Subject: Robot arms for the regional training workshops

Dear design office,

Our regional skills authority equips the workshops of its technical colleges. We are preparing a four-year framework tender for six-axis industrial robot arms for welding, handling and grinding courses. We expect to call off 300 a year.

Each arm must carry 6 kg at 1.4 m, measured from its vertical axis to the tool mounting face. The tool's centre of mass may lie 100 mm ahead of that face and 50 mm off its centre. We need 150° of swing each way, 120°/s on the three main axes, 300°/s on the wrist axes and ±0.1 mm repeatability.

Tools fit ISO 9409-1-40-4-M6. The floor frames exist: 500 mm wide, with four M16 anchors on a 344 mm square and two 12 mm dowels 414 mm apart, on the centre line across the frame. Nothing fixed may overhang the frame's sides. Our hoists limit the arm to 200 kg.

Drive cabinets are a separate lot. They give three-phase 200 V, 3 kW in all, through two size 16B industrial plugs, one for power and one for signals. ISO 10218-1 applies, and no axis may drop when power fails.

The air carries weld fume and conductive grinding dust. College technicians do the repairs, without measuring equipment, and must be able to restore the arm's zero positions. It must remember its position through ten weeks unplugged in summer. Because we buy by tender, wearing parts should be obtainable from more than one supplier.

Our ceiling is €11,000 an arm without cabinet. We assume a maker with turning, milling, sheet-metal, welding and painting shops, and the usual suppliers of castings, forgings, extrusions, plastic and rubber mouldings, gears and electrical parts.

Kind regards,
Head of Workshop Procurement

# The design

**What 6 kg at 1.4 m asks of each axis**

The shoulder stands 150 mm ahead of the vertical axis and 570 mm up. The lower arm is 555 mm long. The wrist centre lies 665 mm forward of the elbow and 150 mm above it. Stretched out, the wrist centre reaches 150 + 555 + √(150² + 665²) = 1,387 mm, and the tool face 127 mm more: 1,514 mm.

I estimate the links at 14 kg (lower arm), 19 kg (elbow), 9 kg (forearm) and 2.5 kg (hand). With the tool's mass 100 mm beyond the face, the stretched arm then loads the shoulder with about 360 N m and the elbow with about 125 N m. J5 must hold 6 × 9.81 × √(0.227² + 0.05²) = 13.7 N m for the tool, and about 15 N m with the hand.

**One arm beside the shoulder**

A lower arm between two shoulder cheeks would be loaded centrally, but it needs a second bearing and more width, and it cannot fold past the turret. I hang it on one side, on the reducer's own bearings. Its middle lies 111 mm from the plane of the tool, so the 36.5 kg beyond it twist it with about 36.5 × 9.81 × 0.111 = 40 N m.

That settles the section. A closed box about 138 × 57 mm at its narrow part, with walls of 8 to 9 mm, is roughly eighty times stiffer in twist than an open channel of the same walls. Two covered windows let the core out and the cables in.

**Reducers and motors for the main axes**

At J2, 3 arc minutes of backlash in a planetary gearbox would move the tool face by 1.2 mm. I therefore buy cycloidal reducers for J1 to J3 and strain-wave units for J4 to J6.

- **J2:** a 1.5 kW motor gives 4.78 × 119 × 0.8 = 455 N m against 360. A 750 W motor would give 227 N m and fail. With this margin a balancing spring isn't needed.
- **J3:** the 750 W motor gives 227 N m against 125.
- **J1:** the same motor and pinion drive a 66-tooth gear on a hollow 41:1 reducer, 123:1 in all. This gives 235 N m, and 700 N m at peak. An in-line motor would be simpler, but it would block the middle, where the cables rise through a 34 mm bore.

J1's nine M8 carrier screws hold 9 × 30 kN × 0.12 × 64 mm = 2,070 N m by friction, about three times the peak.

**A stop that bends first**

A rib under the turret meets two buffers on a mild-steel blade, 25 × 17 mm. The push acts 16.5 mm above the blade's root. It yields right through at about 235 MPa × 1,806 mm³ / 16.5 mm = 26 kN. After a run-in at full speed a technician removes the drum covers and four screws and changes the blade. The turret stays on.

**Wrist motors in the fork**

The J5 and J6 motors could sit at the elbow and drive through concentric shafts. Those shafts would fill the hollow J4 drive, whose 20 mm sleeve must carry five leads, and they need special gears. Two 100 W motors in the fork weigh 1.3 kg together and drive stock 5M belts.

With equal pulleys J5 would give 0.32 × 50 × 0.75 = 12 N m, which is too little. Pulleys of 20 and 34 teeth raise it to 20 N m. J6 turns through a 1:1 belt, mitre gears and a 50:1 unit. It is rated at 7 N m against 6 × 9.81 × 0.05 = 2.9 N m. J5's motion turns J6 a little, and the controller must correct this.

J4 uses a 200 W motor, 36:54 gears and a 50:1 unit, which give 36 N m against about 15 N m with J5 bent square. The unit's large bearing takes 258 N m running. The forearm, hand and tool load it with about 80 N m.

**Castings, sheet and bar at 300 a year**

The price ceiling and the volume decide this. Die-casting tools for links of this size would not pay back, and welded links would need much fitting and stress relief. I use sand castings:

- **Grey iron** for the base and top ring, which stand still.
- **Ductile iron** for the turret. It takes the stop's blow, and its mass lies near the J1 axis.
- **A356 aluminium, hardened to T6,** for the lower arm, elbow, fork, tilting housing and wrist covers, where mass loads the shoulder.

The castings carry draft and 3 mm of machining stock at the main faces. The other covers and the boxes are laser-cut, and bent or rolled where needed. Shafts and bearing cartridges are turned. Spur gears are hobbed from 16MnCr5 and case-hardened.

The foot is 410 mm square. Its sides carry pads that stand 13 mm out, since the dowels, 207 mm from the middle, would otherwise break through its edge.

**Cables that twist within their limit**

Power and signals enter two 16B sockets at the back, where they take no width. The trunks loop once round the inside of the column and rise through J1. Two thinner trunks enter the lower arm on the J2 axis and leave it on the J3 axis. Five wrist leads run through J4.

Torsion cable allows 360° a metre. J2 uses 120° / 0.41 m = 293, J3 uses 90° / 0.29 m = 310 and J4 uses 210° / 0.6 m = 350. J4 has the least margin, under 3%, and only if the twist spreads evenly through guide and sleeve. Its leads must be tested over the full range.

**Zeros without instruments**

J1 has a forked gauge that drops into a notch in the turret's rim. J2, J3 and J4 each take one pin, of 10, 6 and 5 mm, through two reamed holes that line up only at zero. J5 and J6 are set with an angle laid on two milled lugs.

Two lithium cells feed the encoders through separate fuses and diodes, so one can be changed while the other works. Over 1,680 hours, 4.8 Ah allows 2.9 mA for all six encoders.

**Building and opening it**

The J1 reducer goes into the base, then the top ring and the turret. Its carrier screws go in from below, through two windows behind the drum covers. The J2 reducer, lower arm and J2 motor follow. The elbow is built on the bench and hung on the arm. Forearm, fork and hand come next, then cables and covers. Every motor comes out without taking a joint apart, and the turret's plugs stand free once its box is off. But each motor takes its axis's brake with it, and the arm could then fall on the technician. J2 and J3 need a support or lock that holds well over 360 and 125 N m wherever the arm has stopped; it must be worked out before release and delivered with the arm. Before the J4, J5 or J6 motor comes out, the tool must be taken off. Three M10 threads on the turret take eyebolts for lifting.

**Check against the tender**

- **6 kg at 1.4 m:** met at the tool face, at 1,514 mm, within the rated torque of every axis. The tilting load on the bearings of the reducers other than J4's is still to be checked against their data sheets. With the tool pointing straight down, the reach is 1,387 mm, 13 mm short. The buyer must be asked whether 1.4 m applies there too; the forearm would then have to grow by 14 mm.
- **Swing:** met, ±170° against ±150°.
- **Main axis speed:** met. 120°/s asks at most 2,460 rpm of motors rated at about 3,000 rpm. The settings are 140, 160 and 170°/s; the last two run the motors above their rated speed.
- **Wrist speed:** to be tested. The settings are 450, 375 and 550°/s, but 300°/s already asks 3,750 rpm of the J4 motor and 4,250 rpm of the J5 motor, and their power and torque ratings mean a rated speed of 2,980 rpm. At 4,250 rpm, 100 W leaves J5 about 14 N m against 15. Both motors' torque curves must be checked at these speeds, and a motor that falls short exchanged for a stronger one.
- **Repeatability ±0.1 mm:** to be tested.
- **Tool, floor and plug interfaces:** met in size, with four M6 on a 40 mm circle, anchors on a 344 mm square, dowels 414 mm apart and two 16B sockets. The plugs' contact layout must still be agreed with the supplier of the cabinets.
- **Width:** met, 436 mm over the foot pads on a 500 mm frame.
- **200 kg:** met, at a specified 163 kg. My sum of the links comes nearer 174 kg, so the first arm must be weighed.
- **200 V, 3 kW:** the voltage is met. The motor ratings add up to 3.4 kW, so the power drawn in real cycles is to be tested. If it passes 3 kW, the accelerations must be cut.
- **No drop at power failure:** every motor has a spring-applied brake. Holding, and ISO 10218-1 as a whole, are to be tested.
- **Dust:** to be tested. Reducers have lip seals and the electrical boxes have gaskets, but the drum covers have none. Dust behind them could follow the trunks up J1's bore to the turret's plugs, since trunks of 16 and 12 mm leave π/4 × (34² − 16² − 12²) = 594 mm² of it open. A split rubber grommet under the trunks' clamp, 34.4 mm across before it is pressed in, fills this gap.
- **Repairs by technicians:** missed for now at J2 and J3. Their motors can't come out safely until the support or lock is worked out: where it grips, and how it holds each joint in any position.
- **Zero setting:** not met yet. The notch, holes and lugs are in the model, but the forked gauge, the pins and the setting angle must still be drawn, and delivered with the arm. At J4's front ring, screw clearance alone would allow 0.25 / 64.5 = 0.22° of error. A 4 mm diamond pin has 0.02 mm of play each way, and the ring's spigot 0.06 mm. With the setting pin meeting the forearm tube 40 mm from the axis, they leave up to 0.02 / 64.5 + 0.06 × √(1/40² + 1/64.5²) = 0.0021 rad, or 0.12°.
- **Ten weeks unplugged:** to be tested against the encoders' current.
- **Several suppliers:** met for belts, bearings, shaft seals and cells. Motors and reducers are tied to their flange sizes, and the upper trunks to the elbow box they are moulded into. A second source for these is still to be found.
- **€11,000:** not costed. Sand casting, repeated motors, stock belts and cut sheet serve it, but the whole parts list must be priced before the tender.

One casting risk remains. The front of the base's foot, by the gate, may freeze with a void. The first casting should be cut open there.

The model doesn't yet include the support or lock for J2 and J3, nor the loose setting tools: the forked gauge, the three pins and the setting angle.

design.py (build123d, millimetres) builds the pieces and their assembly, and ends with product, the parts list, where each made piece names the folder of its shop programs. Its other words: bodies: what moves as one, the first standing still; joins: how the copies of a body hold; joints: a tree, each at 0 in the pose drawn; couples: gears, screws, belts and cables; cables: drawn only; order: each copy with the way it comes from, and how far; show: about six seconds of the product at work; stands: false if it is held, hung or bolted down; mounted: what a wall, door or bench holds; yearly: how many are made in a year; spec: the ratings, loads, sizes and flows of such a product; drives: what moves each axis; tools: tool points with their payload. Part 1 of 5:

FILE: design.py
"""Six-axis industrial robot arm, 6 kg at 1.4 m: drum base, turret, lower arm, elbow housing, forearm and fork wrist."""

from functools import cache
from itertools import pairwise
from math import acos, atan2, cos, degrees, hypot, pi, radians, sin, tan
from typing import NamedTuple

from build123d import *


# ---------------------------------------------------------------- axes

SHOULDER_AHEAD, SHOULDER_HEIGHT = 150, 570
ARM_LENGTH, ELBOW_OFFSET, FOREARM_LENGTH, HAND_LENGTH = 555, 150, 665, 127
SWING, LEAN, FOLD, ROLL, TILT = 5, 44.5, 28.5, 6, 12

# Link frames. From the shoulder on, X and Y lie in the arm's plane and Z points to the motors' side.
HERE, FLIP = Location(), Rot(180, 0, 0)
ACROSS_X, ACROSS_Y = Plane.YZ.location, Plane.ZX.location
FORWARD = Rot(0, -90, 0)  # Z toward the tool, X to the motors' side
BASE = Rot(0, 0, -SWING)
SHOULDER = Pos(-SHOULDER_AHEAD, 0, SHOULDER_HEIGHT) * Rot(90, 0, 0)
ARM = SHOULDER * Rot(0, 0, 90 - LEAN)
ARM_TIP = Pos(ARM_LENGTH, 0, 0)
ELBOW = ARM * ARM_TIP * Rot(0, 0, FOLD - 90)
BARREL_AXIS = Pos(0, ELBOW_OFFSET, 0) * FORWARD
BARREL = ELBOW * BARREL_AXIS
FORK = ELBOW * Pos(-FOREARM_LENGTH, ELBOW_OFFSET, 0) * Rot(ROLL, 0, 0)
TUBE_AXIS = Pos(FOREARM_LENGTH, 0, 0) * FORWARD
TUBE = FORK * TUBE_AXIS
HAND = FORK * Rot(0, 0, -TILT)
NOSE = HAND * FORWARD

# ---------------------------------------------------------------- shop standards

PITCH, FINE = {3: 0.5, 4: 0.7, 5: 0.8, 6: 1, 8: 1.25, 10: 1.5, 12: 1, 20: 1.5}, (12, 20)  # the two fittings have fine threads
CLEARANCE = {3: 3.4, 4: 4.5, 5: 5.5, 6: 6.6, 8: 9, 16: 18}
HEAD = {3: 5.5, 4: 7, 5: 8.5, 6: 10, 8: 13}
COUNTERBORE = {3: 6, 4: 8, 5: 9.5, 6: 11, 8: 14}
KEYWAY = {3: (1.8, 1.4), 5: (3, 2.3), 6: (3.5, 2.8)}  # DIN 6885: depth in the shaft, depth in the hub
STOCK, DRAFT, LEAST_DRAFT = 3, 1.5, 1.1  # castings: machining allowance, degrees of draft
EDGE, LEAD = 0.5, 0.8  # chamfers on turned edges and at the mouths of seats
SLIP, EASY, PRESS = 0.04, 0.12, 0.01  # play of a close and of an easy spigot; interference of a bearing's tight ring
FLOAT = 0.02  # play of a bearing's other ring
PIN_PRESS, PIN_PLAY = 0.02, 0.05  # interference of a locating pin's shank; play of the three round heads at J5's output
CORD, GLAND_DEPTH, GLAND_WIDTH = 2, 1.6, 2.7  # O-rings and their grooves
CLINCH_HOLE = 5.4  # for M4 self-clinching nuts
GASKET, THIN_GASKET, FOAM = (1, 0.8), (0.5, 0.4), (3, 2)  # flat seals: thickness as cut and as fitted
GAP = GASKET[1]
DOWELS = {3: 16, 4: 12, 6: 16, 8: 20}  # the length of a dowel or locating pin by its diameter
DIAMONDS, DIAMOND_FLANK = {3: (10.5, 0.5), 4: (6, 0.7), 6: (8, 1), 8: (10, 1.3)}, 30  # a diamond pin's head: its length and the width of its two lands; degrees of flank
ZERO_PINS = {2: 10, 3: 6, 4: 5}  # by axis: the setting pin that passes through one link into the next only at the axis's zero


def polar(radius, angle):
    return radius * cos(radians(angle)), radius * sin(radians(angle))


def ring(circle, count, first=0):
    """Evenly spaced spots on a pitch circle."""
    return [polar(circle / 2, first + 360 * k / count) for k in range(count)]


def between(spots, *numbers):
    """Spots on a ring of screws, each midway from that screw to the next."""
    return [tuple((Vector(spots[k]) + Vector(spots[k + 1])).normalized() * hypot(*spots[k]))[:2] for k in numbers]


def grid(xs, ys):
    return [(x, y) for x in xs for y in ys]


def up(z):
    return Pos(0, 0, z)


def both(size, about=0):
    return about - size, about + size


class Holes(NamedTuple):
    """Equal holes along a frame's Z, from mouth to end. Threads are drawn at their major diameter."""

    kind: str
    d: float
    spots: list
    mouth: float
    end: float
    frame: Location = HERE
    through: bool = False
    head: tuple = ()  # a counterbore (diameter, depth) or a countersink (diameter,)

    def places(self):
        return [self.frame * Pos(x, y, self.mouth) * (HERE if self.end < self.mouth else FLIP) for x, y in self.spots]

    def profile(self):
        depth = abs(self.end - self.mouth)
        line = [(self.d, 0), (self.d, -depth)]
        if len(self.head) == 2:
            line[:1] = [(self.head[0], 0), (self.head[0], -self.head[1]), (self.d, -self.head[1])]
        elif self.head:
            line[:1] = [(self.head[0], 0), (self.d, (self.d - self.head[0]) / 2)]
        if self.kind == "tapped" and not self.through:
            line += [(self.d - PITCH[self.d], -depth), (self.d - PITCH[self.d], -depth - 3 * PITCH[self.d])]
        if self.kind == "reamed" and not self.through:
            line += [(self.d - 0.2, -depth), (0, -depth - 0.3 * self.d)]
        return line


class Seat(NamedTuple):
    """A round seat on a frame's Z, from its mouth to its floor, with a lead-in."""

    d: float
    mouth: float
    floor: float
    frame: Location = HERE
    lead: float = 0

    def places(self):
        return [self.frame * Pos(0, 0, self.mouth) * (HERE if self.floor < self.mouth else FLIP)]

    def profile(self):
        mouth = [(self.d + 2 * self.lead, 0)] if self.lead else []
        return [*mouth, (self.d, -self.lead), (self.d, -abs(self.floor - self.mouth))]


def tapped(m, spots, mouth, end, frame=HERE, through=False):
    return Holes("tapped", m, spots, mouth, end, frame, through)


def passing(m, spots, mouth, end, frame=HERE, sunk=0, cone=False):
    """Clearance holes for screws, plain, counterbored or countersunk."""
    head = (COUNTERBORE[m], sunk) if sunk else (2.25 * m,) if cone else ()
    return Holes("drilled", CLEARANCE[m], spots, mouth, end, frame, True, head)


def drilled(d, spots, mouth, end, frame=HERE):
    return Holes("drilled", d, spots, mouth, end, frame, True)


def clinched(spots, mouth, end, frame=HERE):
    """Holes for clinch nuts, which sit on the mouth's side of the sheet."""
    return drilled(CLINCH_HOLE, spots, mouth, end, frame)


def reamed(d, spots, mouth, end, frame=HERE, through=False):
    return Holes("reamed", d, spots, mouth, end, frame, through)


class Pins(NamedTuple):
    """Dowel pins across the face at height z of a frame, half in each of the two parts."""

    d: int
    spots: list
    z: float
    frame: Location = HERE

    def holes(self, side, frame=HERE, wall=0):
        """Their holes in the part on that side of the face: blind, or through so thick a wall."""
        return reamed(self.d, self.spots, self.z, self.z + side * (wall or DOWELS[self.d] / 2 + 1.5), frame * self.frame, wall > 0)

    def places(self, frame, side, centre):
        """Each pin points to that side of the face, with its X away from the centre."""
        turns = [Rot(0, 0, degrees(atan2(y - centre[1], x - centre[0]))) * (HERE if side > 0 else FLIP) for x, y in self.spots]
        return [frame * self.frame * Pos(x, y, self.z) * turn * up(-DOWELS[self.d] / 2) for (x, y), turn in zip(self.spots, turns)]


def zero_hole(axis, frame, mouth, end, through=False):
    """One of the two coaxial holes for an axis's setting pin."""
    return reamed(ZERO_PINS[axis], [(0, 0)], mouth, end, frame, through)


def radial(angle, height=0):
    """A frame whose Z points away from the axis at that angle."""
    return Pos(0, 0, height) * Rot(0, 0, angle) * ACROSS_X


def steps(z, *sizes, edge=EDGE, bore=False):
    """The line (diameter, z) of a stepped shaft or bore from z on; each size is (diameter, where it ends). Proud corners are chamfered."""
    way, line = -1 if bore else 1, []

    def corner(d, beside, length):
        rise = 9 if beside is None else way * (d - beside) / 2
        return 0 if not d else rise if edge and rise < 0.6 else min(edge, length / 3, rise / 2)

    ends = [None, *(d for d, _ in sizes), None]
    for k, (d, to) in enumerate(sizes):
        first, last = (corner(d, beside, to - z) for beside in (ends[k], ends[k + 2]))
        line += [(d - 2 * way * first, z), (d, z + first)] if first > 0 else [(d, z)]
        line += [(d, to - last), (d - 2 * way * last, to)] if last > 0 else [(d, to)]
        z = to
    return [(round(d, 4), round(z, 4)) for d, z in line]


class Turned(NamedTuple):
    """The outside and the bore of a round piece, as lines of (diameter, z) with z rising."""

    outside: list
    inside: list = []


# ---------------------------------------------------------------- sketches and features


def rounded(*corners):
    """A face through corners (x, y) or (x, y, radius)."""
    with BuildSketch() as sketch:
        Polygon(*[c[:2] for c in corners], align=None)
        for x, y, radius in (c for c in corners if len(c) == 3):
            fillet(sketch.vertices().sort_by_distance((x, y, 0))[0], radius)
    return sketch.sketch


def panel(xs, ys, radius=0):
    """A rectangle between two x and two y."""
    (x0, x1), (y0, y1) = sorted(xs), sorted(ys)
    return rounded(*[(*c, radius) if radius else c for c in ((x0, y0), (x1, y0), (x1, y1), (x0, y1))])


def wrapped(circles, inset=0):
    """The face that a cord encloses when it is led anticlockwise round circles (x, y, radius); a negative radius is a hollow."""
    circles = [(Vector(x, y), r - inset) for x, y, r in circles]
    spans = list(pairwise([*circles, circles[0]]))
    normals = [degrees(atan2(*reversed(tuple(b - a)[:2])) - acos((ra - rb) / (b - a).length)) for (a, ra), (b, rb) in spans]
    with BuildSketch() as sketch:
        with BuildLine():
            for ((a, ra), (b, rb)), before, after in zip(spans, [normals[-1], *normals], normals):
                sweep = (after - before) % 360 - 360 * (ra < 0)
                ThreePointArc(*(a + polar(ra, before + sweep * f) for f in (0, 0.5, 1)))
                Line(a + polar(ra, after), b + polar(rb, after))
        make_face()
    return sketch.sketch


def half_section(outside, inside=()):
    """The section to revolve about Z, between two lines of (diameter, z) or (diameter, z, corner radius)."""
    inside = [p for p in inside if p[0]] if inside and not inside[0][0] and not inside[-1][0] else list(inside)
    corners = [(d / 2, *rest) for d, *rest in [*outside, *reversed(inside or [(0, outside[0][1]), (0, outside[-1][1])])]]
    return Plane.XZ * rounded(*[c for c, before in zip(corners, [corners[-1], *corners]) if c[:2] != before[:2]])


def drafted(sketch, z0, z1, taper=DRAFT):
    """A prism from z0 to z1 that narrows toward z1."""
    with BuildPart() as prism:
        extrude(sketch, abs(z1 - z0), taper=taper)
        if z1 < z0:
            mirror(about=Plane.XY, mode=Mode.REPLACE)
    return prism.part.moved(Pos(0, 0, z0))


def parted(sketch, z0, z1, taper=DRAFT):
    """A prism from z0 to z1 that is widest at z = 0, where the mould parts."""
    with BuildPart() as prism:
        add([drafted(sketch, 0, z0, taper), drafted(sketch, 0, z1, taper)])
    return prism.part


def prism(sketch, z0, z1, frame=HERE, mode=Mode.ADD):
    """Extrudes a sketch between two heights of a frame."""
    extrude(frame * Pos(0, 0, min(z0, z1)) * sketch, abs(z1 - z0), mode=mode)


def disc(d, at=(0, 0)):
    with BuildSketch() as sketch:
        with Locations(at):
            Circle(d / 2)
    return sketch.sketch


def cutter(feature):
    with BuildPart() as tool:
        revolve(half_section(feature.profile()[::-1]), Axis.Z)
    return tool.part


def machine(*features):
    """Cuts holes and seats from the piece being built."""
    for feature in features:
        tool = cutter(feature)
        with Locations(*feature.places()):
            add(tool, mode=Mode.SUBTRACT)


def teeth(module, count, backlash=0.08, tip=1, root=1.25):
    """The outline of an involute gear with a tooth on +X."""
    pitch, pressure = module * count / 2, radians(20)
    base = pitch * cos(pressure)

    def flank(radius, side):
        roll = acos(min(base / radius, 1))
        half = (pi * module / 2 - backlash) / 2 / pitch + tan(pressure) - pressure - tan(roll) + roll
        return radius, side * degrees(half)

    outer, inner = pitch + tip * module, pitch - root * module
    with BuildSketch() as sketch:
        with BuildLine():
            for angle in (360 * k / count for k in range(count)):
                rise, fall = ([polar(r, angle + a) for r, a in (flank(r, side) for r in (inner, pitch, outer))] for side in (-1, 1))
                ThreePointArc(*rise)
                Line(rise[2], fall[2])
                ThreePointArc(*fall)
                Line(fall[0], polar(inner, angle + 360 / count + flank(inner, -1)[1]))
        make_face()
    return sketch.sketch


def keyway(bore, key):
    """A hub's keyway, toward +X."""
    return panel((0, bore / 2 + KEYWAY[key][1]), both(key / 2))


def keyseat(shaft, key, length, z):
    """Cuts a shaft's keyseat, toward +X."""
    with BuildSketch() as slot:
        SlotOverall(length, key, rotation=90)
    prism(slot.sketch, shaft / 2 - KEYWAY[key][0], shaft, radial(0, z), Mode.SUBTRACT)


def bent(line, thickness):
    """The section of a sheet bent square along a line of corners; the metal lies to its left, and bends have an inner radius of one thickness."""
    ways = [(Vector(b) - Vector(a)).normalized() for a, b in pairwise(line)]
    lefts = [Vector(-w.Y, w.X) * thickness for w in ways]
    right, left = [line[0]], [tuple(Vector(line[0]) + lefts[0])[:2]]
    for corner, (a, b), (p, q) in zip(line[1:], pairwise(ways), pairwise(lefts)):
        outer = a.cross(b).Z > 0
        right.append((*corner, thickness * (1 + outer)))
        left.append((*tuple(Vector(corner) + p + q)[:2], thickness * (2 - outer)))
    return rounded(*right, line[-1], tuple(Vector(line[-1]) + lefts[-1])[:2], *reversed(left))


# ---------------------------------------------------------------- bought drives (catalogue sizes)


class Servo(NamedTuple):
    """An AC servo motor with brake and encoder. Its flange lies on z = 0 and its shaft points to -Z."""

    name: str
    square: float
    pilot: tuple  # diameter, height
    circle: float
    screw: int
    ends: tuple  # where flange, stator, brake and encoder end
    cap: float
    shaft: tuple  # diameter, shoulder, length
    key: tuple  # width, length
    end_screw: int
    grams: int

    def spots(self):
        return ring(self.circle, 4, 45)

    def key_at(self):
        return -self.shaft[2] + self.key[1] / 2 + 2

    def end_hole(self):
        return tapped(self.end_screw, [(0, 0)], -self.shaft[2], -self.shaft[2] + 2.5 * self.end_screw + 2)

    def plug(self, which):
        """The middle and the size of the power plug (0) or the encoder plug (1)."""
        size = round(self.square / 6) + 3
        across = (0.6, -0.6) if self.square < 100 else (0, 0)
        return Vector(across[which] * size, (self.square + size) / 2, self.ends[2 + which] - size / 2 - 3), size

    def oil_seal(self):
        """Bore, outside and width of the lip seal in the pilot of a motor whose shaft ends in grease"""
        return self.shaft[0] + 4, self.shaft[0] + 14, self.pilot[1]


SERVO_1500 = Servo("AC servo motor 1.5 kW 200 V 4.78 N m, 24 V brake, absolute encoder, oil seal", 120, (110, 5), 138, 8, (12, 118, 156, 200), 90, (22, 6, 55), (6, 40), 8, 6700)
SERVO_750 = Servo("AC servo motor 750 W 200 V 2.39 N m, 24 V brake, absolute encoder, oil seal", 80, (70, 4), 90, 6, (8, 84, 118, 143), 72, (16, 5, 35), (5, 25), 5, 3100)
SERVO_200 = Servo("AC servo motor 200 W 200 V 0.64 N m, 24 V brake, absolute encoder, oil seal", 60, (50, 3), 70, 5, (6, 50, 78, 98), 52, (14, 5, 30), (5, 20), 5, 1300)
# The 100 W motor is sold with a 3 mm key in its 8 mm shaft; the wrist shafts take the same key, so that the pulleys are alike.
SERVO_100 = Servo("AC servo motor 100 W 200 V 0.32 N m, 24 V brake, absolute encoder", 40, (30, 2.5), 46, 4, (5, 56, 86, 104), 36, (8, 4, 25), (3, 8), 3, 650)
SEALED_SERVOS = SERVO_1500, SERVO_750, SERVO_200  # the 100 W motors drive dry belts


class Cycloid(NamedTuple):
    """A cycloidal reducer with its main bearings and lip seals. Its output face lies on z = 0, the input side toward -Z."""

    name: str
    ratio: int
    flange: tuple  # diameter, seat face, free face
    body: float
    length: float
    carrier: float
    shaft: float
    case_spots: list
    carrier_spots: list
    pins: tuple  # the dowels in case and carrier
    grams: int

    def case_pins(self):
        return Pins(self.pins[0], between(self.case_spots, -1), self.flange[1])

    def output_pins(self):
        return Pins(self.pins[1], between(self.carrier_spots, 1), 0)

    def seal(self):
        """The bore of the O-ring in the output face. J1's lies inside the screws, which pass right through its carrier and so stay dry."""
        return 112 if self is J1_UNIT else self.carrier - 9


J1_UNIT = Cycloid("hollow cycloidal reducer 41:1, 490 N m, sealed at both ends", 41, (222, -30, -12), 182, 76, 150, 66, ring(204, 12, 15), ring(128, 10)[1:], (8, 8), 14600)
J2_UNIT = Cycloid("cycloidal reducer 119:1, 600 N m, sealed output", 119, (182, -50, -32), 150, 70, 120, 56, ring(166, 16), ring(96, 12), (6, 8), 7400)
J3_UNIT = Cycloid("cycloidal reducer 119:1, 245 N m, sealed output", 119, (133, -44, -30), 113, 58, 92, 44, ring(123, 16, 11.25), ring(70, 9), (4, 6), 3800)
CYCLOID_NOSE, MAIN_BEARING_W, CYCLOID_SEAL_W = -8, 10, 4  # where the case ends, and the widths of what it holds


class Wave(NamedTuple):
    """A strain-wave unit with its crossed-roller bearing, lying as the cycloidal reducers do."""

    name: str
    ratio: int
    flange: tuple  # diameter, back, front
    body: float
    output: tuple  # diameter, thickness
    cup: float
    cam: tuple  # the wave generator's back and front
    case_screw: int
    case_spots: list
    output_screw: int
    output_spots: list
    pins: tuple  # the dowels' diameter, the face at which the case's one stands, and the screws that those of the output follow
    grams: int

    def case_pins(self):
        return Pins(self.pins[0], between(self.case_spots, -1), self.pins[1])

    def output_pins(self):
        return Pins(self.pins[0], between(self.output_spots, *self.pins[2]), 0)


# The J4 unit is closed at its back, and its crossed roller bearing takes a tilting moment of 258 N m running and 1,500 N m at rest.
J4_UNIT = Wave("sealed hollow strain wave gear unit, size 25, 50:1, with large output bearing", 50, (110, -40, -9), 88, (68, 14), 64, (-46, -32), 4, ring(100, 12, 15), 5, ring(52, 8), (4, -40, [-1]), 2000)
J4_RACE = 72, 93, -24, -12
# The J5 and J6 units are greased for life, behind a lip seal on the output. Three stepped pins back up the screws that carry J5's torque.
J5_UNIT = Wave("strain wave gear unit, size 17, 50:1, sealed output", 50, (79, -32, -25), 56, (40, 11), 43, (-29, -17), 4, ring(70, 8, 22.5), 4, ring(27, 6, 30), (4, -25, [-1, 1, 3]), 620)
J6_UNIT = Wave("strain wave gear unit, size 14, 50:1, sealed output", 50, (74, -34, -27), 50, (42, 11), 36, (-31, -19), 3, ring(67, 8, 22.5), 3, ring(34, 8, 22.5), (3, -36.5, [-1]), 480)
WAVE_SEAL_W = 3
BEARINGS = {6900: (10, 22, 6), 6806: (30, 42, 7), 6807: (35, 47, 7)}  # bore, outside, width
LIP_SEAL, J4_INPUT_SEAL, SLEEVE_SEAL, SHAFT_SEAL = (80, 100, 10), (46, 58, 7), (24, 32, 4), (12, 19, 3)  # likewise
J1_BUFFER, J2_BUFFER, J3_BUFFER = (25, 10, 6, 8), (40, 16, 8, 8), (20, 12, 6, 8)  # diameter, height, and the stud's thread and length

# ---------------------------------------------------------------- base (in the base's frame)

FOOT, FOOT_T, FOOT_PAD, FOOT_PAD_OUT = 410, 30, 184, 13
ANCHORS = grid(both(172), both(172))  # for M16 anchors
COLUMN_FOOT, COLUMN_TOP, COLUMN_WALL, BASE_TOP, BASE_FLANGE = 330, 292, 7, 270, 18
SHELF_END, SHELF_TOP, SHELF_T, SHELF_RIB = 352, 43, 8, 16
SERVICE_WINDOW = both(60), (80, 210)  # behind each drum cover, for the J1 carrier's screws, the drain plug and the trunks
CONDUIT_Z, CONDUIT_D, CONDUIT_BORE = 92, 54, 44
TRUNKS, TRUNK_PITCH, TRUNK_OFFSET = {-1: 16, 1: 12}, 20, 8  # the power and the signal trunk, by their side
RING_D, RING_TOP, RING_WEB, RING_DISH = 410, 299, 10, 376
RING_SPOTS, RING_DRAINS = ring(252, 8, 22.5), ring(356, 2, 90)
# The two raised pads on the ring's rim: the way each lies, its radii, half its span, and the angles of its screws.
RING_PADS, PAD_T, PAD_SCREW_R = {"rear": (0, (180, 204), 34, (*both(10), *both(28))), "front": (188, (191, 204), 7, both(4))}, 8, 197.5
PAD_SPOTS = {name: [polar(PAD_SCREW_R, middle + a) for a in angles] for name, (middle, *_, angles) in RING_PADS.items()}
RING_PINS = Pins(8, between(RING_SPOTS, 1), BASE_TOP)
DRUM_D, DRUM_T, REAR_SPAN, DRUM_SEAM = 396, 2, 86, 0.3  # the span and the seam are degrees
DRUM_SEAT, DRUM_LUG = DRUM_D / 2 - DRUM_T, (18, 15, 16)  # lugs on the foot for the covers' lower screws
DRUM_SPAN, DRUM_HALVES = 180 - REAR_SPAN / 2 - DRUM_SEAM, both(90 + REAR_SPAN / 4)  # two halves, which part at the front
DRUM_Z = FOOT_T + 1, BASE_TOP - 0.5
REAR_SCREWS, HALF_SCREWS, DRUM_SCREW_Z = both(36), both(57.5), (38, 262)
DRUM_SCREW_ANGLES = [*REAR_SCREWS, *(middle + a for middle, a in grid(DRUM_HALVES, HALF_SCREWS))]
BOX_X, BOX_Y, BOX_TOP, BOX_T = (222, 360), 130, 275, 2
BOX_Z = SHELF_TOP + GAP, BOX_TOP - GAP
# A liner is welded into the box all round. Its floor and roof are frames for the gaskets, and its rear wall has a window under the connector plate
LINER_X, LINER_WINDOW, LINER_PORT = 327, ((238, 312), both(100), 6), (both(60), (62, 208), 6)
BOX_SPOTS, BOX_GASKET = grid(LINER_WINDOW[0], both(108)), ((228, 322), both(116), 6)
PLATE_X, PLATE_OUTLINE = LINER_X + GAP + BOX_T, (both(76), (49, 221), 6)
PLATE_SPOTS = [*grid((-68, 0, 68), (55, 215)), *grid(both(68), (108, 162))]
SOCKETS, SOCKET_SIZE, SOCKET_HOLE, SOCKET_PITCH = [(-30, 125), (30, 125)], (44, 114, 29), (35, 86), (32, 103)  # 16B bulkhead housings
SOCKET_SPOTS = [(y + dy / 2, z + dz / 2) for y, z in SOCKETS for dy, dz in grid(both(SOCKET_PITCH[0]), both(SOCKET_PITCH[1]))]
EARTH_SPOT = 262, -62
CONDUIT_SPOTS = grid(both(27), both(27, CONDUIT_Z))
BRIDGE_T, BRIDGE_FRONT, HOOD_X, HOOD_TOP, HOOD_T = 20, 172, 267, 322, 1.5
BRIDGE_TOP = BOX_TOP + BRIDGE_T
BRIDGE_WINDOW = (280, 306), (-98, -66)
HOOD_WINDOW, HOOD_SCREW_Z = ((278, 348), both(118), 4), BOX_TOP + BRIDGE_T / 2  # in the frame that presses the hood's gasket
HOOD_SCREWS = [(ACROSS_X, grid(both(115), [HOOD_SCREW_Z]), BOX_X[1]), (ACROSS_Y, [(HOOD_SCREW_Z, HOOD_X + 10)], BOX_Y)]  # at the rear and on the far side
GAUGE_X, GAUGE_FOOT_X, GAUGE_Y, GAUGE_Z, GAUGE_PIN = (214, 264), 226, 38, (315, 331), 6
GAUGE_SPOTS, GAUGE_NOTCH = grid([245], both(22)), 6  # the notch in the turret's rim is as wide as the pin and this deep
BRIDGE_PINS, GAUGE_PINS = Pins(8, [(0, 0)], RING_D / 2, radial(0, BOX_TOP + BRIDGE_T / 2)), Pins(4, grid([256], both(32)), BRIDGE_TOP)  # they tie the gauge to the base
BOARD_SIZE, BOARD_AT, BOARD_T, BOARD_RISE = (60, 80), (312, -20), 1.6, 6
BOARD_SPOTS, BOARD_HOLE, BOARD_CORNER, BOARD_IN, BOARD_OUT = grid(both(26), both(36)), 3.2, 3, (0, 33), (-6, -33)
HOLDER_AT, HOLDER_SIZE = (312, 74), (34, 58, 11.5)
HOLDER_SPOTS = grid(both(21.5), [0])
# The J1 stop is a soft steel blade. In a run-in at full speed it bends at about 26 kN, a third of what the turret's rib bears, and is replaced.
# Its plinth stands in a window of the top ring and its foot is screwed on from below, so that it comes out with its buffers once the drum covers are off.
STOP_R, STOP_SIZE, STOP_FOOT, STOP_PLINTH, STOP_BLADE = 163.5, (25, 114, 65), 14, (50, 36), 17
STOP_SPOTS, STOP_PLACE = grid([0], (*both(34), *both(49))), Pos(-STOP_R, 0, BASE_TOP - STOP_FOOT)
STOP_WINDOW = (-184, -147), both(STOP_PLINTH[0] / 2 + 0.1), 4

# ---------------------------------------------------------------- turret and J1 (in the product's frame)

J1_FACE = BASE_TOP - J1_UNIT.flange[1]
J1_MODULE, J1_TEETH, J1_MOTOR_ANGLE, J1_MOTOR_FACE = 1.5, (22, 66), -70, 349
J1_CENTRES = J1_MODULE * sum(J1_TEETH) / 2
J1_OUTPUT = Pos(0, 0, J1_FACE) * Rot(0, 0, J1_MOTOR_ANGLE)
J1_PINION_AXIS = Pos(*polar(J1_CENTRES, J1_MOTOR_ANGLE), 0)
J1_TUBE, J1_SHAFT_BORE = (40, 34), 46
J1_TUBE_SPOTS, CENTRE_GEAR_SPOTS = ring(78, 4, 45), ring(56, 6)
DISC_D, DISC_Z, CONE_TOP = 378, (310, 335), (280, 368)
INDEX_ANGLE, INDEX_SPAN, INDEX_SCREWS, INDEX_Z, INDEX_T = 180, 10, both(2.8), (311, 327), 3  # the index plate on the disc's rim
HUB_D, HUB_BOTTOM, FLOOR_Z = 176, 295, (337, 345)
PINION_ROOM, PINION_WELL, PINION_BOSS = (40, 310), (30, 303), (60, 301)  # diameter and floor: the pinion's room, the well for its screw, and the hub's boss round both
TURRET_WALL, DECK_Z, LEDGE_Z, NECK_X, FRONT_SLOPE = 8, 443, 474, -82, 24
TURRET_PLAN = [(12, 0, 146), (-124, 82, -12), (-255, 58, 12), (-255, -56, 12)]
SWELLING, BLEND = (76, -96, 40), 30  # beside the J1 motor
REAR_LEDGE = (100, 161), both(100), (418, DECK_Z + 1)
WALL_BOSSES = [(42, y, DECK_Z - 4) for y in both(136)]
EYES = [*((x, y, z - 1) for x, y, z in WALL_BOSSES), (-166, -22, 665)]  # seats for three M10 eyebolts (DIN 580) round the centre of mass
BOSS_D, BOSS_FACE, BOSS_BACK = 200, 45, -70  # along the shoulder's Z
J2_FACE = -62
TURRET_BOX_X, TURRET_BOX_Y, TURRET_BOX_Z, TURRET_BOX_T, TURRET_BOX_LIP = (-56, 90), (-112, 58), (446, 500), 1.5, 18
TURRET_BOX_SPOTS = [*grid([TURRET_BOX_X[0] - 10], (-98, -62)), *grid([TURRET_BOX_X[1] + 10], (-80, 40))]
HATCH = (-40, 74), (-107, 42)
# The main trunks end in two sockets that face up through a bar over the hatch, so that their plugs stand free once the box is off
BAR, BAR_T, BAR_SPOTS = ((-52, 40), (-16, 55)), 3, [(-46, -6), *grid((-14, 30), [HATCH[1][1] + 7])]
TURRET_SOCKETS, SHELL_EARS = {-1: (-2, -2), 1: (-2, 27)}, grid(both(32), [0])
SHELL, SHELL_NOSE, PLUG_HOOD, PLUG_OUTLET = (56, 20, 32), (52, 12, 11), (56, 16, 42), (34, 32)  # length, width and reach from the bar's underside; the cord grip's mouth
PORT_SPOT, LEDGE_SPOT, WALL_PORT, WALL_PAD = (130, 0), (-130, -76), (10, 400), (64, 152)
# Three glands clamp the upper trunks. The one on the turret is turned so that the pair lies untwisted at the middle of J2's range
TRUNK_GLAND, TRUNK_GLAND_SPOTS, TRUNK_GLAND_SEAL = (60, 5, 14), grid(both(24.5), [0]), 36  # flange diameter, flange thickness, height
J2_RANGE, WALL_GLAND = (-85, 155), ACROSS_Y * Pos(*WALL_PORT[::-1], WALL_PAD[1]) * Rot(0, 0, 126)
ROOF_Z = DECK_Z - 10
J1_PLUGS, J1_DRAIN, TRUNK_CLAMP_SPOTS = [(-31, -26), (46, -10)], (27, 0), grid(both(30), [12.5])
J2_REAR_STOP, J2_FRONT_STOP = Pos(-42, 102, 446), SHOULDER * Rot(0, 0, 247) * Pos(150, 81, -104) * Rot(90, 0, 0)

# ---------------------------------------------------------------- lower arm (X from J2 to J3)

ARM_OUTLINE = [(0, 0, 98), (110, -10, 102), (450, 3, 102), (ARM_LENGTH, 0, 72), (405, 287, -250), (175, 363, -300)]
ARM_FACE, ARM_BACK, ARM_WALL, ARM_EDGE = -76, -146, 9, 14
CREASE_AT, CREASE_ANGLE, CREASE_DIP = (430, -35), 21, 14
ARM_HUB_T, ARM_RECESS, ARM_BACK_T = 24, (44, 8), 8
# The arm is a closed box. Behind each hub is a pear-shaped window: its place, its radius and the length of its tail
ARM_WINDOWS, ARM_TAIL = [(HERE, 62, 72), (ARM_TIP * Rot(0, 0, 180), 48, 58)], 26
ARM_COVER_T, ARM_COVER_LAP = 2.5, 16
ARM_CLIP_SPOTS, ARM_CLIP_Z, ARM_EARTH_SPOT = [(76, 0), (ARM_LENGTH - 62, 0)], -109, (0, -31)
J3_RANGE, J3_OVERRUN = (-90, 80), 2  # the buffers are met about this far past each end
ARM_LUG, ARM_HORN = (ARM_LENGTH - 83, 50, -100), (-72, 85)  # the horn's face: its angle about J3, and the radius of its buffer
ARM_EDGE_LUG = (486, -80), (488, -94, 3), (520, -92, 2), (522, -70)  # on the lower edge
J2_ZERO, ZERO_EAR = Pos(*polar(110, 210), 0), (12, BOSS_BACK - 8)  # the arm's ear for the J2 setting pin, with its radius and its face
J3_ZERO, DOG_FACE = radial(40, ARM_LUG[2]), 112  # the J3 setting pin passes through the elbow's stop dog into the arm's tip
AT_ZERO = Rot(0, 0, 90)  # the lower arm at its zeros, seen from the shoulder or from the elbow
J3_FACE = -70
GROMMET_HOLE, GROMMET_PITCH, UPPER_TRUNK, LEDGE_LEADS = 34, 14, 11, {9: 4, 6: -6}  # the J2 motor's leads, and where each passes

# ---------------------------------------------------------------- elbow housing (about J3; the J4 sizes run forward along the barrel)

BARREL_FRONT, BARREL_REAR, NEAR_FACE, NECK_FACE, WEB_FACE, FAR_FACE = 246, 57, 82, 80, 75, -62
# Sections of the barrel: bottom, top, far side, near side, and how full it is on the near and the far side.
BARREL_ROWS = [(78, 222, -71, 71, 2, 2), (77, 219, -70, 72, 2.2, 2), (76, 216, -69, 75, 2.5, 2.1), (75, 212, -67, 79, 2.9, 2.2), (75, 209, -65, 81, 3.3, 2.3), (75, 209, -64, 82, 3.6, 2.4)]
# Sections of the boss that rises from the barrel to the side cover: height, length, width and corner.
COVER_BOSS_ROWS = [(22, (-244, -80), (84, 206), 26), (44, (-243, -80), (85, 204), 25), (66, (-240, -84), (87, 199), 22), (85, (-234, -112), (91, 193), 13)]
ELBOW_D, POCKET_D, POCKET_TOP, J3_MOTOR_FACE = 154, 140, 66, 5
NECK_BLEND = -89, 12  # where the neck meets the barrel, and the radius there
TOP_PAD_X, TOP_PAD_Y, TOP_PAD_W = (-245, -85), 224, 80
SIDE_COVER, SIDE_COVER_T, SIDE_WINDOW = ((-231, -117), (94, 190)), 4, ((-182, -124), (114, 172))
SIDE_SPOTS = grid((-187, -124), (103, 183))
J3_PLUGS = [polar(51, 112), polar(51, -68)]
J4_FACE, J4_MODULE, J4_TEETH, J4_MOTOR_ANGLE, J4_PLATE_T = 239, 1, (36, 54), -15, 10
J4_PINION_AT = polar(J4_MODULE * sum(J4_TEETH) / 2, J4_MOTOR_ANGLE)
J4_PLATE_FACE = BARREL_REAR - THIN_GASKET[1]
J4_MOTOR_FACE, J4_BEARING_AT, J4_HUB, J4_SET_SCREW_AT = J4_PLATE_FACE - J4_PLATE_T, 88, (46, 34, -68, -52), 177
J4_GEAR_ROOM, J4_PINION_ROOM, J4_SPIGOT, J4_BORE = 74, 46, (90, -54), 27
SLEEVE_D, SLEEVE_BORE, SLEEVE_SEAT, BUSH_D = 25, 20, 23, 28
KEEPER, J4_KEEPER_SPOTS, SNAP_RING = (43, 72, 2), ring(64, 3, J4_MOTOR_ANGLE + 60), (33.4, 38, 1.5)  # they hold the gear shaft's bearing both ways
J4_PLATE, J4_PLATE_CORNER = ((-52, 74), (-53, 52)), 7
J4_PLATE_SPOTS = [(67, 26), (32, 44), (-20, 42), (-44, 0), (-22, -42), (28, -46), (67, -46)]  # all round the gear room and the pinion room
J4_PLUGS = [(-2, -29), (21, 25)]
J4_PLATE_PINS = Pins(6, [(16, 44), (-35, -35)], BARREL_REAR)  # they set the gears' centre distance
BRACKET_Z, BRACKET_T, BRACKET_SPOTS = -18, 3, [(-35, 14), (-35, -22)]
BRACKET_LEG = both(44, ELBOW_OFFSET), -50
# The elbow's distribution box lies on a shelf of the bracket and reaches back toward the far side, where the trunks are clamped
JUNCTION, JUNCTION_SPOTS, ELBOW_CLAMP_AT, SHELF_GRIP = ((-14, 24), (176, 220), (-130, 10)), grid((-52, -118), [14]), (-148, 5), 19
# The wrist leads' M12 sockets, by each lead's angle in the sleeve; their plugs' diameter, length and thread length
WRIST_SOCKETS, WRIST_PLUG = {0: (188, -106), 216: (209, -70), 288: (188, -82), 144: (209, -94), 72: (209, -118)}, (15, 45, 8)
# Behind the J4 sleeve the leads slide in a guide and turn back in a free loop, which begins at this x and has this radius, to their clamp
LEAD_GUIDE_AT, LEAD_LOOP, LEAD_CLAMP_AT = (-30, ELBOW_OFFSET), (-4, 56), (-70, ELBOW_OFFSET)
LEAD_CLAMP_SIZE, LEAD_CLAMP_SPOTS, TAB_Z = (14, 36, 30), grid([0], both(13)), -2 * LEAD_LOOP[1] - BRACKET_Z
FRONT_RING_D, FRONT_RING_T, FRONT_BORE, FRONT_RING_SPOTS = 146, 9, 114, ring(129, 8, 22.5)
J4_ZERO, FRONT_RING_PINS = radial(90, BARREL_FRONT + 5), Pins(4, between(FRONT_RING_SPOTS, 3), BARREL_FRONT)
TUBE_D, TUBE_BORE, TUBE_JOURNAL, TUBE_FLANGE, TUBE_SPIGOT = 82, 64, LIP_SEAL[0], (104, 12), (72, 4)
WRIST_LEAD, LEAD_RADII, LEAD_GRIP_Z = 5, (6, 18), (385, 397)  # the five leads lie at these radii in the sleeve and in their grip
POST_AT, POST_Z, POST_AF = 322, (39.5, 64), 16

# ---------------------------------------------------------------- wrist (about J5; X runs back toward the elbow)

FORK_R, FORK_END, FORK_REAR, FORK_SIDE, FORK_GAP, FORK_LUG, THROAT = 58, 274, 260, 58, 43, 66, 100
# The two lugs over J5 are milled in one plane. J5 and J6 are at their zeros when a setting angle on them lies flat on the tool face and on the flange's flat.
FORK_LUG_X, FLANGE_FLAT = (-18, 15), 34  # the flat is on the far side
BAY_X, BAY_HALF = (110, 236), 50
LID_X, LID_HALF, LID_FACE, LID_T = (147, 245), 54, 60, 8
LID_WINDOW = both(46), (160, BAY_X[1])
LID_SPOTS = grid(both(48), (153, 241))
FORK_SPOTS = ring(92, 4, 45)
FORK_PINS = Pins(6, between(FORK_SPOTS, 0), FOREARM_LENGTH - FORK_REAR)
THROAT_HOLE, THROAT_COVER, THROAT_T, THROAT_SPOTS = 76, (104, 82), 2, grid(both(45), both(28))
COVER_R, COVER_TOP, COVER_WALL = 57, 92, 4
COVER_SPOTS = [(x, side * y) for x, y in ((105, 49), (254, 47)) for side in (-1, 1)]
COVER_SPOTS += [(-47, 0)]
USER_SOCKET_X = 208
BELT_PITCH, BELT_W, BELT_Z, SMALL_PULLEY, LARGE_PULLEY = 5, 9, 73.5, 20, 34  # 5M belts
J5_MOTOR_X, J6_MOTOR_X = 207.2, 150  # for belts 550 and 400 long
MOTOR_WINDOW, MOTOR_PLATE, MOTOR_PLATE_T, MOTOR_PLATE_SPOTS, BELT_TAKE_UP = (48, 68), (78, 60), 5, grid(both(32), both(20)), 3
PULLEY_Z = 72.5, 83.5
RIM_D, RIM_T = 37, 1.5
J5_FACE, CHEEK_SEAT, CAP_T = 26, 51, 4
HAND_R, HAND_FRONT, HAND_WALL, HAND_FAR = 33, 46, 9, -41
WRIST_SEAL, J5_OUTPUT_SEAL, CARTRIDGE_SEAL_AT = J5_UNIT.body - 3, 33, 41  # two O-rings' bores and a third one's place
CARTRIDGE_D, MITRE_BACK, MITRE_TEETH, MITRE_FACE = 30, 24, 24, 5
J6_FACE, COLLAR_D, COLLAR_END, NECK_D, FLANGE_D, FLANGE_T = 85, 80, 76, 48, 74, 12
ISO_CIRCLE, ISO_SPIGOT, ISO_RECESS = 40, (50, 6), (25, 6)  # ISO 9409-1-40-4-M6

# ================================================================ castings
# Each has a body (the pattern, with its machining stock), its cores, and the seats and holes that are machined.

# ---------------------------------------------------------------- base

BASE_BORE = Seat(J1_UNIT.body + SLIP, BASE_TOP, BASE_TOP - BASE_FLANGE - STOCK, lead=LEAD)
ANCHOR_FACES = [Seat(36, FOOT_T + 1, FOOT_T - 2, Pos(x, y, 0)) for x, y in ANCHORS]
BASE_HOLES = [
    tapped(8, J1_UNIT.case_spots, BASE_TOP, BASE_TOP - BASE_FLANGE, through=True),
    tapped(8, RING_SPOTS, BASE_TOP, BASE_TOP - BASE_FLANGE, through=True),
    passing(16, ANCHORS, FOOT_T, 0),
    reamed(12, grid([0], both(FOOT / 2 + 2)), 0, FOOT_T, through=True),  # dowels in the floor plate
    tapped(4, [*BOX_SPOTS, EARTH_SPOT], SHELF_TOP, SHELF_TOP - SHELF_T, through=True),
]
BASE_PIN_HOLES = [J1_UNIT.case_pins().holes(-1, up(J1_FACE), BASE_FLANGE), RING_PINS.holes(-1, wall=BASE_FLANGE)]
DRUM_LUG_HOLES = [tapped(4, [(0, 0)], DRUM_SEAT, DRUM_SEAT - 10, radial(a, DRUM_SCREW_Z[0])) for a in DRUM_SCREW_ANGLES]


@cache
def base_body():
    half, pad, out = FOOT / 2, FOOT_PAD / 2, FOOT / 2 + FOOT_PAD_OUT
    side = [(half, half, 10), (pad + 4, half, 4), (pad, out, 4), (-pad, out, 4), (-pad - 4, half, 4)]
    corners = [*side, *[(-y, x, r) for x, y, r in side], *[(-x, -y, r) for x, y, r in side], (half, -half, 10)]
    with BuildPart() as gusset:
        loft([up(FOOT_T - 1) * panel((COLUMN_FOOT / 2 - 6, DRUM_D / 2 - 8), both(6.5), 2), up(180) * panel((COLUMN_TOP / 2 + 1, COLUMN_TOP / 2 + 6), both(3), 2)])
    with BuildPart() as body:
        add(drafted(rounded(*corners), -STOCK, FOOT_T))
        fillet(body.edges().group_by(Axis.Z)[-1], 2)
        add(drafted(panel((half - 3, SHELF_END), both(BOX_Y), 4), -STOCK, SHELF_TOP + STOCK))
        revolve(half_section([(COLUMN_FOOT + 20, FOOT_T - 1), (COLUMN_FOOT + 20, FOOT_T), (COLUMN_FOOT, FOOT_T, 8), (COLUMN_TOP, BASE_TOP + STOCK, 2)]), Axis.Z)
        with PolarLocations(0, 4, 45):
            add(gusset.part)
        with Locations(*[Rot(0, 0, a) for a in DRUM_SCREW_ANGLES]):
            add(drafted(disc(2 * DRUM_SEAT) & panel((DRUM_SEAT - DRUM_LUG[0], DRUM_D), both(DRUM_LUG[1] / 2)), FOOT_T - 1, FOOT_T + DRUM_LUG[2], LEAST_DRAFT))
    return body.part


@cache
def base_cores():
    """The inside of the column with its three windows, and the room under the shelf."""
    under, bore = BASE_TOP - BASE_FLANGE, J1_UNIT.body - 2 * STOCK
    with BuildPart() as column:
        revolve(half_section([(COLUMN_FOOT - 2 * COLUMN_WALL + 4, -30), (COLUMN_FOOT - 2 * COLUMN_WALL, FOOT_T), (COLUMN_TOP - 2 * COLUMN_WALL + 2, under, 5), (bore, under), (bore, BASE_TOP + 30)]), Axis.Z)
        prism(disc(CONDUIT_D + 10), 0, DRUM_D / 2 - 10, radial(0, CONDUIT_Z))
        prism(panel(*SERVICE_WINDOW, 20), *both(DRUM_D / 2 - 10), radial(90))
    with BuildPart() as shelf:
        prism(rounded((FOOT / 2, -30), (SHELF_END + 25, -30), (SHELF_END + 25, 27), (303, 27, 4), (293, 10, 4), (FOOT / 2, 10)), *both(BOX_Y + 25), Rot(90, 0, 0))
        prism(panel((FOOT / 2 + 6, SHELF_END + 10), both(BOX_Y - SHELF_RIB), 6), 0, SHELF_TOP - SHELF_T)
    return column.part, shelf.part


def make_base():
    with BuildPart() as base:
        add(base_body())
        add(base_cores(), mode=Mode.SUBTRACT)
        split(bisect_by=Plane.XY, keep=Keep.TOP)
        split(bisect_by=Plane.XY.offset(BASE_TOP), keep=Keep.BOTTOM)
        prism(panel((FOOT / 2 - 10, SHELF_END + 5), both(BOX_Y + 5)), SHELF_TOP, SHELF_TOP + 2 * STOCK, mode=Mode.SUBTRACT)
        machine(BASE_BORE, *ANCHOR_FACES, *BASE_HOLES, *BASE_PIN_HOLES, *DRUM_LUG_HOLES)
    return base.part


# ---------------------------------------------------------------- top ring

RING_SKIRT = 2 * DRUM_SEAT - 0.1, 372, BASE_TOP - 14
RING = Turned(
    steps(RING_SKIRT[2], (RING_SKIRT[0], BASE_TOP), (RING_D, RING_TOP), edge=1),
    steps(RING_SKIRT[2], (RING_SKIRT[1], BASE_TOP), (J1_UNIT.flange[0] + 0.1, BASE_TOP + RING_WEB), (RING_DISH, RING_TOP), edge=1, bore=True),
)
RING_HOLES = [
    passing(8, RING_SPOTS, BASE_TOP + RING_WEB, BASE_TOP),
    tapped(8, STOP_SPOTS, STOP_FOOT, STOP_FOOT + RING_WEB, STOP_PLACE, True),
    drilled(8, RING_DRAINS, BASE_TOP + RING_WEB, BASE_TOP),
    tapped(4, sum(PAD_SPOTS.values(), []), RING_TOP, RING_TOP - 10),
    RING_PINS.holes(1, wall=RING_WEB), BRIDGE_PINS.holes(-1),
    *[tapped(4, [(0, 0)], RING_SKIRT[0] / 2, RING_SKIRT[1] / 2 - 1, radial(a, DRUM_SCREW_Z[1]), True) for a in DRUM_SCREW_ANGLES],
]


def make_top_ring():
    with BuildPart() as top_ring:
        revolve(half_section(*RING), Axis.Z)
        prism(panel(*STOP_WINDOW), BASE_TOP, BASE_TOP + RING_WEB, mode=Mode.SUBTRACT)
        machine(*RING_HOLES)
    return top_ring.part

# ---------------------------------------------------------------- turret

J2_CASE_SEAT, J2_CASE_END = J2_FACE - J2_UNIT.flange[1], J2_FACE + J2_UNIT.length + 2
J1_GEAR_ROOM = J1_MODULE * (J1_TEETH[1] + 2) + 6, J1_FACE + 32
J1_PAD = [both(SERVO_750.square / 2 + 2, c) for c in polar(J1_CENTRES, J1_MOTOR_ANGLE)]
TURRET_PAD = both(TURRET_BOX_LIP + (TURRET_BOX_X[1] - TURRET_BOX_X[0]) / 2, sum(TURRET_BOX_X) / 2), (TURRET_BOX_Y[0] - 2, TURRET_BOX_Y[1] + 2)


def motor_seats(servo, face, floor, frame):
    """A motor's pilot bore, with the O-ring's gland at its mouth."""
    return [Seat(servo.pilot[0] + 2 * GLAND_WIDTH, face, face - GLAND_DEPTH, frame), Seat(servo.pilot[0], face - GLAND_DEPTH, floor, frame)]


TURRET_SEATS = {
    "carrier": Seat(J1_UNIT.carrier + SLIP, HUB_BOTTOM, J1_FACE, lead=LEAD),
    "gear room": Seat(J1_GEAR_ROOM[0], J1_FACE, J1_GEAR_ROOM[1]),
    "tube": Seat(J1_TUBE[0] + SLIP, J1_GEAR_ROOM[1], FLOOR_Z[1] + 1, lead=LEAD),
    "pinion room": Seat(PINION_ROOM[0], J1_MOTOR_FACE, PINION_ROOM[1], J1_PINION_AXIS),
    "pinion well": Seat(PINION_WELL[0], PINION_ROOM[1], PINION_WELL[1], J1_PINION_AXIS),
    "port": Seat(40, DECK_Z + 10, DECK_Z + 5, Pos(*PORT_SPOT, 0)),
    "ledge face": Seat(GROMMET_HOLE + 10, LEDGE_Z + 1, LEDGE_Z - 2, Pos(*LEDGE_SPOT, 0)),
    "ledge": Seat(GROMMET_HOLE, LEDGE_Z - 2, LEDGE_Z - 12, Pos(*LEDGE_SPOT, 0)),
    "gland face": Seat(WALL_PAD[0] + 2, STOCK, 0, WALL_GLAND),
    "wall": Seat(GROMMET_HOLE, 0, -18, WALL_GLAND),
    "skirt": Seat(J2_UNIT.flange[0] + 2, BOSS_BACK - 1, J2_CASE_SEAT, SHOULDER),
    "case": Seat(J2_UNIT.body + SLIP, J2_CASE_SEAT, J2_CASE_END, SHOULDER, LEAD),
    "motor face": Seat(BOSS_D - 16, BOSS_FACE + STOCK, BOSS_FACE, SHOULDER),
    "rear stop": Seat(J2_BUFFER[0] + 8, STOCK + 2, 0, J2_REAR_STOP),
    "front stop": Seat(J2_BUFFER[0] + 8, STOCK + 2, 0, J2_FRONT_STOP),
}
EYE_SEATS, EYE_HOLES = [Seat(26, 6, 0, Pos(*eye)) for eye in EYES], [tapped(10, [(0, 0)], 0, -20, Pos(*eye)) for eye in EYES]
J1_MOTOR_SEATS = motor_seats(SERVO_750, J1_MOTOR_FACE, J1_MOTOR_FACE - 6, J1_PINION_AXIS)
J2_MOTOR_SEATS = motor_seats(SERVO_1500, BOSS_FACE, J2_CASE_END, SHOULDER)
J2_PLUG_FRAMES = [SHOULDER * radial(a, 24) for a in (33.75, 168.75)]
TURRET_HOLES = {
    "carrier": tapped(8, J1_UNIT.carrier_spots, 0, 17, J1_OUTPUT),
    "J1 motor": tapped(6, SERVO_750.spots(), J1_MOTOR_FACE, J1_MOTOR_FACE - 10, J1_PINION_AXIS),
    "J1 grease": tapped(8, J1_PLUGS, FLOOR_Z[1] + 1, J1_GEAR_ROOM[1], through=True),
    "box": tapped(4, [*TURRET_BOX_SPOTS, *BAR_SPOTS], TURRET_BOX_Z[0], TURRET_BOX_Z[0] - 8),
    "port": tapped(20, [PORT_SPOT], DECK_Z + 5, ROOF_Z, through=True),
    "gland": tapped(4, TRUNK_GLAND_SPOTS, 0, -8, WALL_GLAND),
    "J2 case": passing(8, J2_UNIT.case_spots, BOSS_FACE, J2_CASE_SEAT, SHOULDER, sunk=11),
    "J2 motor": tapped(8, SERVO_1500.spots(), BOSS_FACE, BOSS_FACE - 16, SHOULDER),
    "rear stop": tapped(J2_BUFFER[2], [(0, 0)], 0, ROOF_Z - J2_REAR_STOP.position.Z, J2_REAR_STOP, True),
    "front stop": tapped(J2_BUFFER[2], [(0, 0)], 0, -12, J2_FRONT_STOP),
    "trunk clamp": tapped(5, TRUNK_CLAMP_SPOTS, FLOOR_Z[1], J1_GEAR_ROOM[1], through=True),
    "J1 pin": J1_UNIT.output_pins().holes(1, J1_OUTPUT),
    "J2 pin": J2_UNIT.case_pins().holes(-1, SHOULDER * up(J2_FACE) * FLIP),
    "J2 zero": zero_hole(2, SHOULDER * AT_ZERO * J2_ZERO, BOSS_BACK, BOSS_BACK + 14),
}
INDEX_FRAMES = [radial(INDEX_ANGLE + a, sum(INDEX_Z) / 2) for a in INDEX_SCREWS]
INDEX_HOLES = [tapped(4, [(0, 0)], DISC_D / 2, DISC_D / 2 - 10, f, True) for f in INDEX_FRAMES]
J2_GREASE_HOLES = [tapped(8, [(0, 0)], BOSS_D / 2, BOSS_D / 2 - 12, f) for f in J2_PLUG_FRAMES]
J2_GREASE_WAYS = [drilled(6.8, [(0, 0)], BOSS_D / 2, SERVO_1500.pilot[0] / 2 - 1, f) for f in J2_PLUG_FRAMES]
UPRIGHT = Rot(90, 0, 0)  # X and Y of a sketch become the product's X and Z


def turret_front(z, inset=0):
    """The sloping front at height z; it is tangent to the shoulder's boss."""
    return -SHOULDER_AHEAD - (BOSS_D / 2 - inset) / cos(radians(FRONT_SLOPE)) + (SHOULDER_HEIGHT - z) * tan(radians(FRONT_SLOPE)), z


def turret_outline():
    """The plan of the turret's wall, with the swelling blended in."""
    x, y, radius = SWELLING
    with BuildSketch() as outline:
        add([wrapped(TURRET_PLAN), disc(2 * radius, (x, y))])
        fillet(outline.vertices().sort_by_distance((x, y, 0))[:2], BLEND)
    return outline.sketch


def behind_boss(inset=0):
    """The room above the deck in which the lower arm swings."""
    far, floor = BOSS_BACK - 120, DECK_Z - inset
    return UPRIGHT * drafted(panel((-300, 0), (floor + far * tan(radians(LEAST_DRAFT)), 750)), far, BOSS_BACK + inset, LEAST_DRAFT)


@cache
def turret_body():
    low, tangent = DISC_Z[0] + 10, SHOULDER_HEIGHT - BOSS_D / 2 * sin(radians(FRONT_SLOPE))
    with BuildSketch() as side:
        add(rounded(turret_front(low), (200, low), (200, DECK_Z), (NECK_X, DECK_Z), (NECK_X, tangent), turret_front(tangent)))
        add(disc(BOSS_D, (-SHOULDER_AHEAD, SHOULDER_HEIGHT)))
        fillet(side.vertices().filter_by_position(Axis.X, *both(0.1, NECK_X)), 8)
    with BuildPart() as walls:
        prism(turret_outline(), low - 1, DECK_Z + 0.5)
        fillet(walls.edges().group_by(Axis.Z)[-1], 9)
        prism(turret_outline() & panel((-300, NECK_X + 9), both(200)), low, LEDGE_Z + 10)
        prism(turret_outline(), LEDGE_Z + 5, 700)
    with BuildPart() as upper:
        add(UPRIGHT * parted(side.sketch, -150, 150, LEAST_DRAFT))
        add(walls.part, mode=Mode.INTERSECT)
        add(behind_boss(), mode=Mode.SUBTRACT)
        add(UPRIGHT * drafted(panel((-300, 0), (LEDGE_Z - 3, 750)), BOSS_FACE + 120, BOSS_FACE + 2), mode=Mode.SUBTRACT)
        ledge = upper.vertices().sort_by_distance((-BOSS_D, -90, LEDGE_Z))[0]
        fillet([e for e in upper.edges() if e.distance_to(ledge) < 0.01], 5)
    with BuildPart() as body:
        revolve(half_section([(DISC_D - 30, HUB_BOTTOM - 14), (DISC_D + 4, HUB_BOTTOM - 8), (DISC_D + 4, DISC_Z[1] - 2), (DISC_D - 12, DISC_Z[1], 3), CONE_TOP]), Axis.Z)
        add(upper.part)
        add(UPRIGHT * parted(panel(REAR_LEDGE[0], REAR_LEDGE[2], 3), *REAR_LEDGE[1], LEAST_DRAFT))
        add(UPRIGHT * parted(panel(TURRET_PAD[0], (DECK_Z - 10, TURRET_BOX_Z[0] + 3)), -TURRET_PAD[1][1], -TURRET_PAD[1][0], LEAST_DRAFT))
        add(UPRIGHT * drafted(panel((-212, -170), (408, 439), 3), 0, -60))  # front lug
        with Locations(*WALL_BOSSES):
            add(boss(30, -38, 0, 14, 3))
        with Locations((*PORT_SPOT, DECK_Z)):
            add(boss(40, -20, 8, 4, 2))
        with Locations(J2_REAR_STOP):
            add(boss(J2_BUFFER[0] + 6, -10, STOCK, 3, 2))
        add(WALL_GLAND * drafted(disc(WALL_PAD[0]), -18, STOCK, 3))
        add(SHOULDER * drafted(front_stop_lug(), BOSS_BACK + 4, -126))
    return body.part


def boss(d, bottom, top, *radii):
    """A round boss with rounded edges."""
    with BuildPart() as pellet:
        revolve(half_section([(d, bottom, radii[0]), (d, top, radii[1])]), Axis.Z)
    return pellet.part


def front_stop_lug():
    """The lug behind the forward J2 buffer, in the shoulder's frame."""
    face = SHOULDER.inverse() * J2_FRONT_STOP
    return rounded(*[(*tuple((face * Pos(x, 0, z)).position)[:2], 3) for x, z in ((-23, STOCK), (23, STOCK), (23, -36), (-23, -36))])


def stop_rib():
    # It runs from hub to rim under the disc, passes over the screw heads in the top ring, and meets the J1 buffers
    hub, rim, low, (near, far) = HUB_D / 2 - 4, DISC_D / 2, HUB_BOTTOM + 1, both(J1_BUFFER[0] / 2 + 1, STOP_R)
    side = rounded((hub, CONE_TOP[1]), (hub, low + 5), (near - 20, low + 5), (near - 5, low), (far, low, 3), (far, DISC_Z[0] + 3), (rim, DISC_Z[0] + 3), (rim, CONE_TOP[1]))
    with BuildPart() as rib:
        add(drafted(panel((0, DISC_D), both(8.5)), CONE_TOP[1], HUB_BOTTOM))
        prism(side, *both(10), UPRIGHT, Mode.INTERSECT)
    return rib.part


def pinion_boss():
    """It swells the hub, so that a full wall stands between the J1 pinion's room and the cored dish."""
    with BuildPart() as swelling:
        add(J1_PINION_AXIS * boss(*PINION_BOSS, FLOOR_Z[1], 4, 1))
        prism(disc(HUB_D - 10), HUB_BOTTOM, FLOOR_Z[1], mode=Mode.SUBTRACT)
    return swelling.part
